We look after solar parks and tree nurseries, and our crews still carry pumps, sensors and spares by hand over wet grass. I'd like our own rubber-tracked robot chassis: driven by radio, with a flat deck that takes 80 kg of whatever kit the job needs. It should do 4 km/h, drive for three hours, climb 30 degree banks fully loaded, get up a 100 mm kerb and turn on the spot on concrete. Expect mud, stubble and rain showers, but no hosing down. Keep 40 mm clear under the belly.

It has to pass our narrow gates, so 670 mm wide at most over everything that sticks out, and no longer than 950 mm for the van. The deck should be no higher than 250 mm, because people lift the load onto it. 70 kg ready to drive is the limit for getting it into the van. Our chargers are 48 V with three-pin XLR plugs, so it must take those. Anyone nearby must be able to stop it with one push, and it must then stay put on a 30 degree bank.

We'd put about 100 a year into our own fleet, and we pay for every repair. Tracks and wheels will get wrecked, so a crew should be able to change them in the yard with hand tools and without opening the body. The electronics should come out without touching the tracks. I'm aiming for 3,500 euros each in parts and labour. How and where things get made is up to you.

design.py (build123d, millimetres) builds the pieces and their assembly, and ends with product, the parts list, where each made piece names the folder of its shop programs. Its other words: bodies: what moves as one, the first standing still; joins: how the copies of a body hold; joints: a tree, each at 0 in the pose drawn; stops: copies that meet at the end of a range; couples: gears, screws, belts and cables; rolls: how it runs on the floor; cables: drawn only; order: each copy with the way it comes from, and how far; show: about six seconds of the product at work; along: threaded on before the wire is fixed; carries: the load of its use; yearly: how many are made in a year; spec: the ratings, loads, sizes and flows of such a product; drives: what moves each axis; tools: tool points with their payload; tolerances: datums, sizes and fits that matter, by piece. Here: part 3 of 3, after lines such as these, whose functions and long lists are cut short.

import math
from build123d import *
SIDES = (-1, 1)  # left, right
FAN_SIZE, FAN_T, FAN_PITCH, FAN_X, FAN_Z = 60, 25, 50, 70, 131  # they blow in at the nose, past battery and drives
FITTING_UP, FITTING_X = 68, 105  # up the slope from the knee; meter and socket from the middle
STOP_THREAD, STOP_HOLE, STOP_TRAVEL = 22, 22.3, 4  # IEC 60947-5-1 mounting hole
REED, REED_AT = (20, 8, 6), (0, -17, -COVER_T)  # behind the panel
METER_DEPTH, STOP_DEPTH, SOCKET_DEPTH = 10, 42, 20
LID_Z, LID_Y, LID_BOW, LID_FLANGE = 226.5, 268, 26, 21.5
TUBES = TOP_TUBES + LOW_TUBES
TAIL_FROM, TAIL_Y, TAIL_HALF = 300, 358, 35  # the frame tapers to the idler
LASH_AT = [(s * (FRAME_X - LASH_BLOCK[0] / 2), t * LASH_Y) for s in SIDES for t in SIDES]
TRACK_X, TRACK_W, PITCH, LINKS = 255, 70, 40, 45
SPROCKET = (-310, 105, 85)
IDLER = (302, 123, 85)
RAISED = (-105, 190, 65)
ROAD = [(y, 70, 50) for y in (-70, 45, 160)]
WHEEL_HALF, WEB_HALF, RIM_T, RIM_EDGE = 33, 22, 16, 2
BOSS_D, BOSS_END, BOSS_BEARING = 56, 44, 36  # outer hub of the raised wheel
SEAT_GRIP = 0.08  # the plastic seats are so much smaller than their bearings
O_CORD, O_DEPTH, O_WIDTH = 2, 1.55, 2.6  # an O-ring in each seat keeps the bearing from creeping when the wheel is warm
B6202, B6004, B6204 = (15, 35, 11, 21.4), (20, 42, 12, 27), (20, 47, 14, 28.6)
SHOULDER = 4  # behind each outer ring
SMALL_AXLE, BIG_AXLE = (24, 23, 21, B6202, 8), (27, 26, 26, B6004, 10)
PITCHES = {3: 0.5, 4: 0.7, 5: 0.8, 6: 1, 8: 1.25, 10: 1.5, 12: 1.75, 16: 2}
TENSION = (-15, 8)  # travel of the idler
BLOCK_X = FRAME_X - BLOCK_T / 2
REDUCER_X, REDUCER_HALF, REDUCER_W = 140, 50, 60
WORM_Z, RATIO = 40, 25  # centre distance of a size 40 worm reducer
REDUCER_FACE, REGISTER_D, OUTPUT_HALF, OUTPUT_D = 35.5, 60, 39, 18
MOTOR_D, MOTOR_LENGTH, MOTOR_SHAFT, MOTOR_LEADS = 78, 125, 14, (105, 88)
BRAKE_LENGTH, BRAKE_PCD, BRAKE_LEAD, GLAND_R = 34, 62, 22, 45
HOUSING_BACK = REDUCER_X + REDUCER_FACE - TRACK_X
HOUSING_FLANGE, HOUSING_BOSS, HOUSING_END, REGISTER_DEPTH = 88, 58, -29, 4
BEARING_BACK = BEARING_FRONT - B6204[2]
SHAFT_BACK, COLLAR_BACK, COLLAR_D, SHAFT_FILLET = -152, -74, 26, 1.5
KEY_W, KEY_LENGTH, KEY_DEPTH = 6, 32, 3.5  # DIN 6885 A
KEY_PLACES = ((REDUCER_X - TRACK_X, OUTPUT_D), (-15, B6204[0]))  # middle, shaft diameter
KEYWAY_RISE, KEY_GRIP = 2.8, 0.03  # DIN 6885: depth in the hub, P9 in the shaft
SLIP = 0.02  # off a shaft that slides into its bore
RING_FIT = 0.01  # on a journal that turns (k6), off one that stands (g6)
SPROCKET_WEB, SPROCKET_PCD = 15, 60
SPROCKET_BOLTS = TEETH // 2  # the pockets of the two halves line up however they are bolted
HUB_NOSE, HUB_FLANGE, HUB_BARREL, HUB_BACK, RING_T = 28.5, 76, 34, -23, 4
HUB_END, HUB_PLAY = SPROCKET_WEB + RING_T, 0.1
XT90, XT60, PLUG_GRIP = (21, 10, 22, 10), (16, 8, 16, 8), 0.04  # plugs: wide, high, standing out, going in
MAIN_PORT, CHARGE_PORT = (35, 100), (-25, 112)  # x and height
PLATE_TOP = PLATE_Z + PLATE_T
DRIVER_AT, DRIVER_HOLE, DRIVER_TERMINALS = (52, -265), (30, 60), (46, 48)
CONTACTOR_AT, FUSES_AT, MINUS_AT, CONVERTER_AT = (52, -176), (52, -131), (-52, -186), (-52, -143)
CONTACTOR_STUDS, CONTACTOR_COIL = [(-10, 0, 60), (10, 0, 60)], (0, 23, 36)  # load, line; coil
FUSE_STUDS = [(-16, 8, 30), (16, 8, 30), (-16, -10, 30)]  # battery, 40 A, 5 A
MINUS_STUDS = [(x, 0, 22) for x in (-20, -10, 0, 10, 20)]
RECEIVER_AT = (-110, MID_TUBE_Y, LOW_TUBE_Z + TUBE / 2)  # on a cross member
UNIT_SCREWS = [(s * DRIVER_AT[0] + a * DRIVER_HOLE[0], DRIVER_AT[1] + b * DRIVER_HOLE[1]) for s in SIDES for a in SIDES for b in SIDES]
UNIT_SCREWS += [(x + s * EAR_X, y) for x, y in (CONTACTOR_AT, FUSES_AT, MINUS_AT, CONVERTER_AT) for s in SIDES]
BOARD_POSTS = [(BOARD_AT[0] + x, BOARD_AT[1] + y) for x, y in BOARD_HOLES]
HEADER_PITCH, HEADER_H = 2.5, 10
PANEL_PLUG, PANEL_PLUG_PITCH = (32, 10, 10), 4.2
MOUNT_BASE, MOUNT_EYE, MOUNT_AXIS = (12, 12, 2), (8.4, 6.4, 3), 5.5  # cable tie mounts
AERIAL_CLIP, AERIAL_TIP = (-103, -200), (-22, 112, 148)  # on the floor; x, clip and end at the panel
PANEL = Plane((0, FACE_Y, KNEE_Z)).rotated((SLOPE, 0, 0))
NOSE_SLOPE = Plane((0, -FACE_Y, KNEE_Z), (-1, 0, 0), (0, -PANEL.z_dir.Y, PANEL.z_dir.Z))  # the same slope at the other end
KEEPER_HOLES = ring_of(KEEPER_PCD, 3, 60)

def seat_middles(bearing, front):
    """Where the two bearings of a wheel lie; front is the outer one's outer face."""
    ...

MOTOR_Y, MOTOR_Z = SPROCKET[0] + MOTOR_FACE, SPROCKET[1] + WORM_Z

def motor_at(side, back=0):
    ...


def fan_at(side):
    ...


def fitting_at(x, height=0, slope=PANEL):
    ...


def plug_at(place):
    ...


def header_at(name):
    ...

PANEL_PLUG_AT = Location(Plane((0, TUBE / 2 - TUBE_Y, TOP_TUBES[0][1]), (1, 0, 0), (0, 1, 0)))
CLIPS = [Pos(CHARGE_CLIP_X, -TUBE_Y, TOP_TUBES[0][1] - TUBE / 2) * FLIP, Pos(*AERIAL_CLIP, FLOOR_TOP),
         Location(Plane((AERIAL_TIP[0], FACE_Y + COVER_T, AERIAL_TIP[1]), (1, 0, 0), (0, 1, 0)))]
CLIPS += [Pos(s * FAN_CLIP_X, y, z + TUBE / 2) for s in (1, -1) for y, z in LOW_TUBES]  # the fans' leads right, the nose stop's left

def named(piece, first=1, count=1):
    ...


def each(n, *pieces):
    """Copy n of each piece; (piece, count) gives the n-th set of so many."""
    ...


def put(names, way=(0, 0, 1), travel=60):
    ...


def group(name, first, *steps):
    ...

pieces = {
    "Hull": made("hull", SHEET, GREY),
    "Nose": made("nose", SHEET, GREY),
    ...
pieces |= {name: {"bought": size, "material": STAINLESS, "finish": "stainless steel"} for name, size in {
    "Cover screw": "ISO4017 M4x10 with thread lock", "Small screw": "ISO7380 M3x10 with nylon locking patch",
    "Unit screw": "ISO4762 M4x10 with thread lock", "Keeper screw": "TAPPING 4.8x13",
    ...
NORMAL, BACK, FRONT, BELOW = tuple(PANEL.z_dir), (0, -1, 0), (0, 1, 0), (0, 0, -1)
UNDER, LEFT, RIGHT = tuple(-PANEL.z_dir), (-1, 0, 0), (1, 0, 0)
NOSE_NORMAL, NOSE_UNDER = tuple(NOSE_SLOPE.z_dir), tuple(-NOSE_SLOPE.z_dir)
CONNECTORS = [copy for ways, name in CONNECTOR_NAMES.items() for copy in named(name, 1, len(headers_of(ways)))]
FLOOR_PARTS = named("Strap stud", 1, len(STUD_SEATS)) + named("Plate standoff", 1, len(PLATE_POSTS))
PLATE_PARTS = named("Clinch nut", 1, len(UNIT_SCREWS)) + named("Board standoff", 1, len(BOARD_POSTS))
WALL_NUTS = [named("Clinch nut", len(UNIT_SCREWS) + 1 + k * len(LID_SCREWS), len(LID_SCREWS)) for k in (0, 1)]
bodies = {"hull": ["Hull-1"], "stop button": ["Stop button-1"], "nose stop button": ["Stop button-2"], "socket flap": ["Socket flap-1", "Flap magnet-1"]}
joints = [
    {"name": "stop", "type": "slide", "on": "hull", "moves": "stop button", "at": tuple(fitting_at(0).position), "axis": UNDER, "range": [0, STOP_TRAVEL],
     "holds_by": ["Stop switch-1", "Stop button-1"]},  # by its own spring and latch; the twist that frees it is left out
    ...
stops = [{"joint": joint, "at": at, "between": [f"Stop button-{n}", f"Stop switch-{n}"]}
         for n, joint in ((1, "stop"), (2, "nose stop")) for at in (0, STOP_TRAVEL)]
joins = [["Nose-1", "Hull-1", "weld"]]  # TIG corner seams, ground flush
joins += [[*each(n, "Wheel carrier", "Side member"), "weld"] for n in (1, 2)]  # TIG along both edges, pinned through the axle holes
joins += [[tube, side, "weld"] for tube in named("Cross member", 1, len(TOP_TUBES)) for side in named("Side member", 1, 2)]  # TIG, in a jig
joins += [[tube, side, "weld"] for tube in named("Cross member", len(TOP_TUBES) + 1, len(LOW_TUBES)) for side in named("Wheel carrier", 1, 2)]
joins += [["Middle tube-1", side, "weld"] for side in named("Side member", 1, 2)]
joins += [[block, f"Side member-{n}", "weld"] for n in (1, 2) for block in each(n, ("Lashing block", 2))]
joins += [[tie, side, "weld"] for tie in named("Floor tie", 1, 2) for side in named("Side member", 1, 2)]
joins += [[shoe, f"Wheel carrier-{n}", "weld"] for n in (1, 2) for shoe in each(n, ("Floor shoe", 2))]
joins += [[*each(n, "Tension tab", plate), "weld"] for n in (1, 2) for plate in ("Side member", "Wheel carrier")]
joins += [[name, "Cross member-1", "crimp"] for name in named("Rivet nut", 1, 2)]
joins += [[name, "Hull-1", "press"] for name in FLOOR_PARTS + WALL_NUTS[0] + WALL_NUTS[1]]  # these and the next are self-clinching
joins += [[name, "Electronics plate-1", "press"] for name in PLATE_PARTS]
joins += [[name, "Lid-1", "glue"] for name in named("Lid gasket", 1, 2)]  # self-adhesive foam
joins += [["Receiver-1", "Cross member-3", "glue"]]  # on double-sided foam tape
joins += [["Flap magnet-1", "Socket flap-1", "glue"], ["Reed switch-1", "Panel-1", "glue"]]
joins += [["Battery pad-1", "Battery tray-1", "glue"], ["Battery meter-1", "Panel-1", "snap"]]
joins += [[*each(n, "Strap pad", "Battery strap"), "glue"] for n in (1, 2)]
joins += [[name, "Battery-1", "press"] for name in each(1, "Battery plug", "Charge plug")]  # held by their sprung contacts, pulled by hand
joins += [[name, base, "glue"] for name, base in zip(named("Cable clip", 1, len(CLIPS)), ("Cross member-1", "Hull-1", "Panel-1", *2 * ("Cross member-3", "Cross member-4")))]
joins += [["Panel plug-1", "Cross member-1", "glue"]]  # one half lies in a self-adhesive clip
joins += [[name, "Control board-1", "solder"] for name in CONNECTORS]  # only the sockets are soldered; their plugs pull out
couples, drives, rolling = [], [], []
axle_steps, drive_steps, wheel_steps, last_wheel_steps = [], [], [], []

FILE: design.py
def passive_wheel(steps, name, side, place, on, wheel_copy, tube, rings, n, end, keepers=()):
    """Body, joint, joins and steps of one wheel on its two bearings; returns what stays on the axle."""
    inner, outer, grips = [each(n, (f"{rings} {part}", 2)) for part in ("inner ring", "outer ring", "O-ring")]
    outward, inward = (side, 0, 0), (-side, 0, 0)
    bodies[name] = [wheel_copy, *outer, *grips, *[copy for copies_of_one in keepers for copy in copies_of_one]]
    joints.append({"name": name, "type": "hinge", "on": on, "moves": name, "at": [side * TRACK_X, *place[:2]], "axis": [-1, 0, 0]})
    joins.extend([race_copy, wheel_copy, "press"] for race_copy in outer)
    steps.extend([group(name, wheel_copy, put(grips[0], inward), put(grips[1], outward), put([inner[0], outer[0]], inward),
                        *[put(names, inward) for names in keepers], put(tube, outward), put([inner[1], outer[1]], outward)),
                  put(f"@{name}", outward, 100), put(end[0], outward), put(end[1], outward)])
    return [*inner, tube, *end]


for n, (s, hand) in enumerate(zip(SIDES, ("left", "right")), 1):
    outward, inward, drive = (s, 0, 0), (-s, 0, 0), f"{hand} drive"
    track, sprocket = f"Track-{n}", f"Outer sprocket half-{n}"

    # Motor, brake, reducer and sprocket
    bodies[f"{hand} sprocket"] = each(n, "Drive shaft", "Worm wheel", ("Shaft key", 2), "Drive inner ring", "Sprocket hub", "Inner sprocket half",
                                      "Outer sprocket half", "Clamp ring", ("Sprocket sleeve", SPROCKET_BOLTS), ("Sprocket screw", SPROCKET_BOLTS))
    bodies[f"{hand} sprocket"] += each(n + 4, "End washer", "End screw")
    bodies[f"{hand} rotor"] = each(n, "Motor rotor", "Motor key", "Worm", "Brake disc")
    joints += [{"name": drive, "type": "hinge", "on": "hull", "moves": f"{hand} sprocket", "at": [s * TRACK_X, *SPROCKET[:2]], "axis": [-1, 0, 0]},
               {"name": f"{hand} rotor", "type": "hinge", "on": "hull", "moves": f"{hand} rotor", "at": [s * REDUCER_X, MOTOR_Y, MOTOR_Z], "axis": FRONT}]
    couples.append({"follows": f"{hand} rotor", "drive": drive, "ratio": RATIO, "between": each(n, "Worm", "Worm wheel"), "unit": True})
    # 1.6 N m through the worm at 70 %; twice that at the driver's current limit
    drives.append({"joint": drive, "by": each(n, "Motor", "Motor rotor"), "rated": 28, "peak": 56, "speed": 3000 * 6 / RATIO, "brake": True})
    rolling.append([drive, sprocket])  # it rolls on its tracks, which circulate but are drawn fast to the hull
    joins += [[name, f"Drive shaft-{n}", "press"] for name in each(n, ("Shaft key", 2), "Drive inner ring")]
    joins += [[*each(n, "Motor key", "Motor rotor"), "press"], [*each(n, "Circlip", "Bearing housing"), "snap"]]
    drive_steps += [
        put(f"Bearing housing-{n}", inward),
        group(f"{hand} motor", each(n, "Motor", "Motor rotor"), put(f"Motor key-{n}", (0, 0, s), 10),
              put(each(n, "Brake", "Brake disc"), FRONT), put(each(n, ("Brake screw", 3)), FRONT)),
        group(f"{hand} gear motor", each(n, "Reducer case", "Worm wheel", "Worm"), put(f"@{hand} motor", FRONT), put(each(n, ("Motor screw", 4)), FRONT, 200)),
        {"put": [f"@{hand} gear motor"], "path": [[-6 * s, 0, 0], [0, 0, 4], [0, -350, 0]]},
        put(each(n, ("Housing washer", 4)), outward), put(each(n, ("Housing screw", 4)), outward),
        group(f"{hand} shaft", f"Drive shaft-{n}", put(each(n, "Drive inner ring", "Drive outer ring"), outward, 80), put(each(n, ("Shaft key", 2)), travel=20)),
        put(f"@{hand} shaft", outward, 150), put(f"Circlip-{n}", outward)]
    wheel_steps += [
        group(f"{hand} sprocket", f"Sprocket hub-{n}", put(f"Inner sprocket half-{n}", outward, 80), put(sprocket, outward),
              put(each(n, ("Sprocket sleeve", SPROCKET_BOLTS)), outward), put(f"Clamp ring-{n}", outward), put(each(n, ("Sprocket screw", SPROCKET_BOLTS)), outward)),
        put(f"@{hand} sprocket", outward, 100), put(f"End washer-{n + 4}", outward), put(f"End screw-{n + 4}", outward)]

    # Road wheels
    for k, place in enumerate(ROAD, 1):
        m, name = (n - 1) * len(ROAD) + k, f"{hand} road wheel {k}"
        axle_steps += [put(f"Road axle-{m}", outward), put(f"Axle washer-{m + 2}", inward, 30), put(f"Axle nut-{m + 2}", inward, 30)]
        passive_wheel(wheel_steps, name, s, place, "hull", f"Road wheel-{m}", f"Road spacer-{m}", "Road", m, each(m, "Road end washer", "Road end screw"))
        couples.append({"follows": name, "drive": drive, "between": [f"Road wheel-{m}", sprocket], "belt": track})

    # Idler on its tensioner. The track is taut 1 mm further out, where its arches straighten; it keeps its shape here
    # The axle is eased by its hexagon to set it, and tightened into the block again
    slide, adjuster = f"{hand} tension", f"{hand} tension screw"
    joints += [{"name": adjuster, "type": "hinge", "on": "hull", "moves": adjuster, "at": [s * BLOCK_X, TAIL_Y, IDLER[1]], "axis": BACK,
                "range": [360 * end / PITCHES[8] for end in TENSION]},
               {"name": slide, "type": "slide", "on": "hull", "moves": f"{hand} tensioner", "at": [s * BLOCK_X, *IDLER[:2]], "axis": FRONT,
                "range": list(TENSION), "holds_by": each(n, "Idler washer", "Side member")}]
    bodies[adjuster] = each(n, "Tension screw", "Tension washer", "Tension nut")
    bodies[f"{hand} tensioner"] = each(n, "Idler axle", "Idler washer", "Tension block") + passive_wheel(
        last_wheel_steps, f"{hand} idler", s, IDLER, f"{hand} tensioner", f"Idler-{n}", f"Idler spacer-{n}", "Wheel", n + 2,
        each(n + 2, "End washer", "End screw"))
    stops += [{"joint": slide, "at": end, "between": [f"Idler axle-{n}", f"Side member-{n}"]} for end in TENSION]
    couples += [{"follows": slide, "drive": adjuster, "ratio": PITCHES[8] / 360, "between": each(n, "Tension block", "Tension screw")},
                {"follows": f"{hand} idler", "drive": drive, "between": [f"Idler-{n}", f"Inner sprocket half-{n}"], "belt": track}]
    axle_steps += [put(f"Tension washer-{n}", FRONT), put(f"Tension screw-{n}", FRONT), put(f"Tension nut-{n}", BACK, 50),
                   {"put": [f"Tension block-{n}"], "path": [[0, -22, 0], [-40 * s, 0, 0]]},
                   put(f"Idler washer-{n}", outward), put(f"Idler axle-{n}", outward, 80)]

    # Raised wheel
    axle_steps += [put(f"Raised axle-{n}", outward), put(f"Axle washer-{n}", inward, 40), put(f"Axle nut-{n}", inward, 40)]
    passive_wheel(last_wheel_steps, f"{hand} raised wheel", s, RAISED, "hull", f"Raised wheel-{n}", f"Raised spacer-{n}", "Wheel", n,
                  each(n, "End washer", "End screw"), [each(n, (piece, len(KEEPER_HOLES))) for piece in ("Keeper washer", "Keeper screw")])
    couples.append({"follows": f"{hand} raised wheel", "drive": drive, "between": [f"Raised wheel-{n}", sprocket], "belt": track})


def cover_screws(first, count, way, travel):
    return [put(named(piece, first, count), way, travel) for piece in ("Cover washer", "Cover screw")]


def stud_nuts(first, count):
    return [put(named(piece, first, count), travel=200) for piece in ("Strap washer", "Strap nut")]


order = [
    {"put": ["Hull-1"]}, put("Nose-1", FRONT, 150),
    put(FLOOR_PARTS, BELOW, 20), put(WALL_NUTS[0], RIGHT, 20), put(WALL_NUTS[1], LEFT, 20),
    put(named("Fan", 1, 2), BACK, 150), put(named("Flange screw", 3, 8), FRONT),
    put(each(2, "Stop switch", "Stop button"), NOSE_NORMAL), put("Stop nut-2", NOSE_UNDER, 50),
    *[group(f"{hand} side", f"Side member-{n}", put(f"Wheel carrier-{n}", inward), put(each(n, ("Floor shoe", 2), ("Lashing block", 2)), inward), put(f"Tension tab-{n}", FRONT))
      for n, hand, inward in ((1, "left", RIGHT), (2, "right", LEFT))],
    group("frame", "@left side", put(named("Cross member", 1, len(TUBES)) + named("Middle tube") + named("Floor tie", 1, 2), RIGHT), put("@right side", RIGHT),
          put(named("Rivet nut", 1, 2))),
    {"put": ["@frame"], "path": [[0, -45, 0], [0, 0, 15], [0, -750, 0]]},  # in over the studs, then down and under the nose's lip
    put(named("Floor screw", 3, 6), BELOW, 20), put("Cable clip-2", travel=200),
    *axle_steps, *drive_steps,
    group("board", "Control board-1", put(CONNECTORS)),
    group("electronics", "Electronics plate-1", put(PLATE_PARTS, BELOW, 20),
          put(named("Motor driver", 1, 2) + each(1, "Contactor", "Fuse block", "Minus terminal", "Converter")),
          put(named("Unit screw", 1, len(UNIT_SCREWS))), put("@board"), put(named("Small screw", 1, len(BOARD_POSTS)))),
    {"put": ["@electronics"], "path": [[0, 0, 10], [0, -360, 0]]}, *cover_screws(7, 4, (0, 0, 1), 200),
    {"put": ["Splash guard-1"], "path": [[0, 0, 15], [0, -130, 0]]}, *stud_nuts(5, 2),
    put("Panel plug-1", FRONT, 30), put("Cable clip-1", BELOW, 20),
    *[{"put": names, "path": [[0, 0, 20], [0, 45 * s, 0], [0, 0, 150]]} for names, s in ((["Receiver-1", "Cable clip-4", "Cable clip-6"], 1), (["Cable clip-5", "Cable clip-7"], -1))],
    group("panel", "Panel-1", put(each(1, "Battery meter", "Meter display"), NORMAL), put(each(1, "Stop switch", "Stop button"), NORMAL),
          put("Stop nut-1", UNDER, 50), put(each(1, "Charging socket", "Socket flap"), NORMAL), put(named("Small screw", len(BOARD_POSTS) + 1, 2), NORMAL),
          put(named("Socket nut", 1, 2), UNDER, 20), put("Flap magnet-1", NORMAL, 20), put("Reed switch-1", UNDER, 20), put("Cable clip-3", FRONT)),
    {"put": ["@panel"], "path": [[0, -30, 0], [0, 0, 200]]}, put(named("Floor screw", 1, 2), BELOW, 20), put(named("Flange screw", 1, 2)),
    *wheel_steps,
    # The endless track, 1800 long, is laid slack round sprocket and road wheels. With the tensioner right back, its lugs are lifted over
    # the idler's rim (that takes 1790), and last over the raised wheel's (1773); then it is tensioned
    {"put": named("Track", 1, 2), "in_place": "wound"},
    *last_wheel_steps,
    group("tray", "Battery tray-1", put("Battery pad-1")), put("@tray", travel=200), put("Battery-1", travel=200),
    *[step for n in (1, 2) for step in (group(f"strap {n}", f"Battery strap-{n}", put(f"Strap pad-{n}", BELOW, 160)), put(f"@strap {n}", travel=200))],
    *stud_nuts(1, 4),
    {"put": each(1, "Battery plug", "Charge plug"), "path": [[0, -50, 0], [0, 0, 100]]},
    group("lid", "Lid-1", put(named("Lid gasket", 1, 2), BELOW)), put("@lid"), *cover_screws(1, 3, LEFT, 100), *cover_screws(4, 3, RIGHT, 100),
    put(named("Lashing eye", 1, len(LASH_AT)))]


def lead(d, colour, *corners):
    """A cable in the hull, straight between its corners and bent round each at 3.5 diameters."""
    points = [Vector(corner) for corner in corners]
    ways = [(b - a).normalized() for a, b in zip(points, points[1:])]
    through = [(points[0], ways[0])]
    for point, a, b in zip(points[1:], ways, ways[1:]):
        short = 3.5 * d * math.tan(math.radians(a.get_angle(b)) / 2)
        through += [(point - a * short, a), (point + b * short, b)]
    through.append((points[-1], ways[-1]))
    return {"d": d, "finish": f"{colour} rubber", "through": [["hull", tuple(point), tuple(way)] for point, way in through]}


def on_unit(unit, spot):
    return Vector(*unit, PLATE_TOP) + Vector(spot)


def on_driver(side, x):
    return on_unit((side * DRIVER_AT[0], DRIVER_AT[1]), (x, *DRIVER_TERMINALS))


def on_header(name, x=0):
    return header_at(name).position + Vector(x, 0, HEADER_H)


def on_fitting(x, spot):
    return (fitting_at(x) * Pos(spot)).position


def over(point, z):
    return Vector(point.X, point.Y, z)


def hoop(d, colour, start, end, z, *between):
    """A cable that rises from one terminal to height z, passes these (x, y), and drops onto another."""
    return lead(d, colour, start, over(start, z), *[(x, y, z) for x, y in between], over(end, z), end)


def ahead(point, x=0, y=0):
    return point + Vector(x, y, 0)


def below(point, depth):
    return point - PANEL.z_dir * depth


PLUS, MINUS = [(plug_at(MAIN_PORT) * Pos(s * 5, 0, XT90[2])).position for s in (1, -1)]
CHARGE = (plug_at(CHARGE_PORT) * Pos(0, 0, XT60[2])).position
FUSE_IN, FUSE_MAIN, FUSE_BRANCH = [on_unit(FUSES_AT, stud) for stud in FUSE_STUDS]
LOAD, LINE, COIL = [on_unit(CONTACTOR_AT, spot) for spot in (*CONTACTOR_STUDS, CONTACTOR_COIL)]
RETURNS = [on_unit(MINUS_AT, stud) for stud in MINUS_STUDS]
CONVERTER_MINUS, CONVERTER_PLUS, CONVERTER_OUT = [on_unit(CONVERTER_AT, (25, y, 14)) for y in (-22, -10, 20)]
SERVO_PORT, AERIAL = [Vector(RECEIVER_AT) + Vector(spot) for spot in ((23, 0, 8), (7, -13, 8))]
STOP_IN, STOP_OUT = [on_fitting(0, (x, 0, -STOP_DEPTH)) for x in (5, -5)]
NOSE_STOP, NOSE_TURN = [fitting_at(0, -depth, NOSE_SLOPE).position for depth in (STOP_DEPTH, STOP_DEPTH + 24)]
METER_MINUS, METER_PLUS = [on_fitting(-FITTING_X, (x, 0, -METER_DEPTH)) for x in (17, 22)]
INLET, INHIBIT = [on_fitting(FITTING_X, spot) for spot in ((-4, -3, -SOCKET_DEPTH), (-7, REED_AT[1], REED_AT[2] - REED[2]))]
TO_PANEL, FROM_HULL = [[(PANEL_PLUG_AT * Pos(s * PANEL_PLUG[0] / 2, a * PANEL_PLUG_PITCH / 2, (PANEL_PLUG[2] + b * PANEL_PLUG_PITCH) / 2)).position
                        for a, b in ((-1, 1), (-1, -1), (1, 1), (1, -1))] for s in SIDES]  # to the stop button, back from it, the meter's minus, inhibit
CHARGE_EYE, FLOOR_EYE, PANEL_EYE, NEAR_EYE, FAR_EYE, STOP_NEAR_EYE, STOP_FAR_EYE = [(clip * Pos(0, 0, MOUNT_AXIS)).position for clip in CLIPS]
FAN_LEADS = {s: (fan_at(s) * Pos(27, -15, FAN_T)).position for s in SIDES}
PHASES, HALLS = [{s: (motor_at(s) * Pos(GLAND_R, 0, z)).position for s in SIDES} for z in MOTOR_LEADS[::-1]]
BRAKES = {s: (motor_at(s, MOTOR_LENGTH) * Pos(GLAND_R, 0, BRAKE_LEAD)).position for s in SIDES}

# Rails
#   48 V, 25 A, 50 A for seconds (40 A fuse): battery plug, fuse block, contactor, both drivers; back by the minus terminal. 6 mm2, 4 mm2 to each driver.
#   48 V, 2 A (5 A fuse): fuse block, panel plug, stop button, panel plug, converter; the meter hangs on the button. It also switches the robot on.
#     From the converter's inlet it goes on to J9, and through 56 ohms and relay K1 to the contactor's load stud: the drivers' precharge, 1 A at most.
#   24 V, 1.4 A: converter to J1 of the control board, and out by J8 through the nose's stop button and back before it feeds anything
#     on the board; from there both brakes (J5, J6: 0.42 A each), the contactor's coil (J7: 0.13 A)
#     and both fans (J12, J13: 0.17 A each, by two cores), which run while the robot is on.
#   5 V, 0.15 A: U1 on the control board, for its controller and the receiver (J2).
#   54.6 V, 8 A: charging socket, by one cable of two cores, to the battery's fused charge port, whose diode leaves the socket dead.
# Loads and inputs
#   Each motor: its driver, by a cable of 3 x 2.5 mm2 (13 A, 25 A peak). Its Hall sensors: the same driver, by a cable of five cores.
#   Each driver: speed, direction and enable from J3 (left) or J4 (right); tacho pulses and ready back by the same cable of six cores.
#   Each brake: a low-side switch of the board. Both apply once the tachos show a halt, and at once if a driver trips or the drivers' 48 V fails.
#   The drivers' 48 V is read at J9. The contactor closes only once it has risen; if it stands before the precharge, the contactor is welded and
#     the robot doesn't start. That lead has a 2 A fuse in line at the stud
#   Receiver: two servo leads to J2. Its aerial's bare end stands free behind a slot of the panel. J11: serial port for the payload's computer.
#   Charging socket: its shut flap keeps the reed switch closed, which J10 reads by way of the panel plug. Any plug holds the flap open;
#     the drives then stay off, as they do if this lead breaks. It has two thin cores; the second shares the meter's minus in the panel plug.
#   Stop buttons: the panel's opens the 48 V branch, the nose's the 24 V behind it. Either way the contactor drops out and both brakes apply.
#   Without a radio signal the controller stops the drivers and applies the brakes
# Leads end on the faces of their units, without lugs, ferrules and caps
cables = [
    lead(5.5, "red", PLUS, ahead(PLUS, y=FUSE_IN.Y - PLUS.Y), FUSE_IN),
    hoop(5.5, "red", FUSE_MAIN, LINE, 158),
    *[hoop(4, "red", ahead(LOAD, x=s * 2.2), on_driver(s, -14), z) for s, z in zip(SIDES, (153, 141))],
    lead(5.5, "black", MINUS, ahead(MINUS, y=-45), over(RETURNS[4], MINUS.Z), RETURNS[4]),
    hoop(4, "black", RETURNS[3], on_driver(1, -28), 131, (-30, -207)),
    hoop(4, "black", RETURNS[0], on_driver(-1, -28), 129),
    *[lead(7, "black", PHASES[s], ahead(PHASES[s], x=-s * 32), over(on_driver(s, 28), MOTOR_Z), on_driver(s, 28)) for s in SIDES],
    lead(4, "grey", HALLS[-1], ahead(HALLS[-1], x=40), (-45, -165, 175), over(on_driver(-1, 14), 175), on_driver(-1, 14)),
    lead(4, "grey", HALLS[1], ahead(HALLS[1], x=-14), (78, -160, 178), over(on_driver(1, 14), 178), on_driver(1, 14)),
    *[lead(3, "black", BRAKES[s], ahead(BRAKES[s], x=-s * 16), over(on_header(name), MOTOR_Z - 8), on_header(name)) for s, name in zip(SIDES, ("J5", "J6"))],
    hoop(4, "grey", on_header("J3"), on_driver(-1, 0), 132),
    hoop(4, "grey", on_header("J4"), on_driver(1, 0), 170),
    lead(3, "black", COIL, ahead(COIL, y=14), (54, -122, 116), over(on_header("J7"), 116), on_header("J7")),
    lead(3.5, "black", CONVERTER_OUT, ahead(CONVERTER_OUT, x=36), (14, -116, 112), over(on_header("J1"), 112), on_header("J1")),
    *[lead(2.2, "grey", port, ahead(port, x=30), over(pins, port.Z), pins)
      for port, pins in ((ahead(SERVO_PORT, y=s * 2), on_header("J2", s * HEADER_PITCH)) for s in SIDES)],
    lead(2.2, "red", FUSE_BRANCH, over(FUSE_BRANCH, 120), (30, -160, 195), ahead(FROM_HULL[0], x=14), FROM_HULL[0]),
    lead(2.2, "red", FROM_HULL[1], ahead(FROM_HULL[1], x=24), (40, -190, 205), (5, -150, 170), ahead(CONVERTER_PLUS, x=32), CONVERTER_PLUS),
    lead(1.6, "red", ahead(CONVERTER_PLUS, y=3), ahead(CONVERTER_PLUS, x=16, y=3), (-9, -140, 100), over(on_header("J9", HEADER_PITCH), 100),
         on_header("J9", HEADER_PITCH)),
    hoop(1.6, "red", ahead(LOAD, y=4), on_header("J9", -HEADER_PITCH), 134, (20, -160)),
    lead(1.6, "black", RETURNS[1], over(RETURNS[1], 105), (5, -175, 120), (22, -190, 196), ahead(FROM_HULL[2], x=8), FROM_HULL[2]),
    lead(2.2, "black", RETURNS[2], over(RETURNS[2], 100), (-8, -170, 100), ahead(CONVERTER_MINUS, x=19), CONVERTER_MINUS),
    lead(1.6, "grey", FROM_HULL[3], ahead(FROM_HULL[3], x=18), (34, -195, 192), (-40, -80, 192), over(on_header("J10"), 150), on_header("J10")),
    lead(2.2, "red", TO_PANEL[0], ahead(TO_PANEL[0], x=-22), (-30, -216, 168), (5, -260, 135), below(STOP_IN, 24), STOP_IN),
    lead(2.2, "red", TO_PANEL[1], ahead(TO_PANEL[1], x=-26), (-38, -222, 162), (-5, -265, 128), below(STOP_OUT, 28), STOP_OUT),
    lead(1.6, "red", ahead(STOP_OUT, x=-2), below(ahead(STOP_OUT, x=-2), 10), below(METER_PLUS, 40), METER_PLUS),
    lead(1.6, "black", TO_PANEL[2], ahead(TO_PANEL[2], x=-10), (-24, -212, 160), (-40, -260, 125), below(METER_MINUS, 52), METER_MINUS),
    lead(1.6, "grey", TO_PANEL[3], ahead(TO_PANEL[3], x=-7), (-21, -219, 180), (60, -275, 180), below(INHIBIT, 16), INHIBIT),
    lead(5, "black", INLET, below(INLET, 22), (60, -290, 168), (-10, -280, 180), ahead(CHARGE_EYE, y=-30), ahead(CHARGE_EYE, y=35),
         (-25, -175, 200), ahead(CHARGE, y=-60), CHARGE),
    *[lead(3, "black", FAN_LEADS[s], ahead(FAN_LEADS[s], y=-45 + 10 * s), ahead(FAR_EYE, s * 1.6, 28 + 2 * s), ahead(NEAR_EYE, s * 1.6, -28 - 4 * s),
           over(on_header(name), NEAR_EYE.Z), on_header(name)) for s, name in zip(SIDES, ("J12", "J13"))],
    lead(3, "black", NOSE_STOP, NOSE_TURN, ahead(STOP_FAR_EYE, y=28), ahead(STOP_NEAR_EYE, y=-30), over(on_header("J8"), 112), on_header("J8")),
    lead(1.2, "black", AERIAL, ahead(AERIAL, y=-20), ahead(FLOOR_EYE, y=60), ahead(FLOOR_EYE, y=-15), (FLOOR_EYE.X, -232, 60), (FLOOR_EYE.X, -372, 60),
         over(PANEL_EYE, 62), over(PANEL_EYE, AERIAL_TIP[2])),
]


def held(*features, **more):
    return {"general": "ISO 2768-mK", "features": list(features), **more}


def seat_of(diameter, z, size, **more):
    return {"at": [-diameter / 2, 0, z], "size": size, **more}


# Seats of bearings, hubs and keys, held closer than the general tolerance
REGISTER_AT, BEARING_AT = HOUSING_BACK + REGISTER_DEPTH / 2, BEARING_BACK + B6204[2] / 2

tolerances = {
    "Bearing housing": held(seat_of(B6204[1], BEARING_AT, "H7", position=0.05, ra=1.6), seat_of(REGISTER_D, REGISTER_AT, "H7"),
                            datums=[[HOUSING_FLANGE / 2 - 3, 0, HOUSING_BACK], [REGISTER_D / 2, 0, REGISTER_AT]]),
    "Drive shaft": held(seat_of(B6204[0] + RING_FIT, BEARING_AT, "js6", ra=0.8),
                        *[seat_of(diameter - SLIP, middle, "h6", position=0.03, ra=0.8) for middle, diameter in KEY_PLACES],
                        *[{"at": [s * (KEY_W - KEY_GRIP) / 2, diameter / 2 - KEY_DEPTH / 2, middle], "place": 0.015} for middle, diameter in KEY_PLACES for s in SIDES],
                        datums=[[COLLAR_D / 2 - 1, 0, BEARING_BACK], [(B6204[0] + RING_FIT) / 2, 0, BEARING_AT]]),
    "Sprocket hub": held(seat_of(B6204[0], 0, "H7", ra=1.6), seat_of(HUB_BARREL - HUB_PLAY, 0, "h9"))}
tolerances |= {f"{half} sprocket half": held(seat_of(HUB_BARREL, SPROCKET_WEB / 2, "H10")) for half in ("Inner", "Outer")}
tolerances |= {name: held(seat_of(kind[3][0] - RING_FIT, -SHOULDER, "js6", ra=0.8))
               for name, kind in (("Road axle", SMALL_AXLE), ("Raised axle", BIG_AXLE), ("Idler axle", BIG_AXLE))}
tolerances |= {name: held(*[seat_of(bearing[1] - SEAT_GRIP, z + O_WIDTH, [-0.03, 0.03]) for z in seat_middles(bearing, front)])
               for name, bearing, front in (("Road wheel", B6202, WEB_HALF), ("Raised wheel", B6004, BOSS_BEARING), ("Idler", B6004, WEB_HALF))}

product = {
    "name": "Rubber-tracked robot chassis, 80 kg payload",
    "yearly": 100,
    "pieces": pieces, "bodies": bodies, "joins": joins, "joints": joints, "stops": stops, "couples": couples, "drives": drives,
    "rolls": {"along": FRONT, "wheels": rolling},
    "tools": [{"on": "Lid-1", "at": [0, 0, LID_Z], "payload_kg": 80}],
    "carries": [{"on": ["Lid-1"], "newtons": 785}],
    "cables": cables, "tolerances": tolerances, "order": order,
    "show": [{"move": {"roll": 900}, "seconds": 2}, {"move": {"roll": -300}, "seconds": 2.4}, {"move": {"roll": 0}, "seconds": 0.9},
             {"move": {"stop": STOP_TRAVEL}, "seconds": 0.3}, {"move": {"flap": 95}, "seconds": 0.7}],
    "spec": {"size": [575, 820, 270],
             "grams": 53000,
             "volts": 48, "watts": 640, "run_hours": 3,  # the mean draw; the motors give 2 x 500 W
             "use": "vehicle, outdoor"},
}
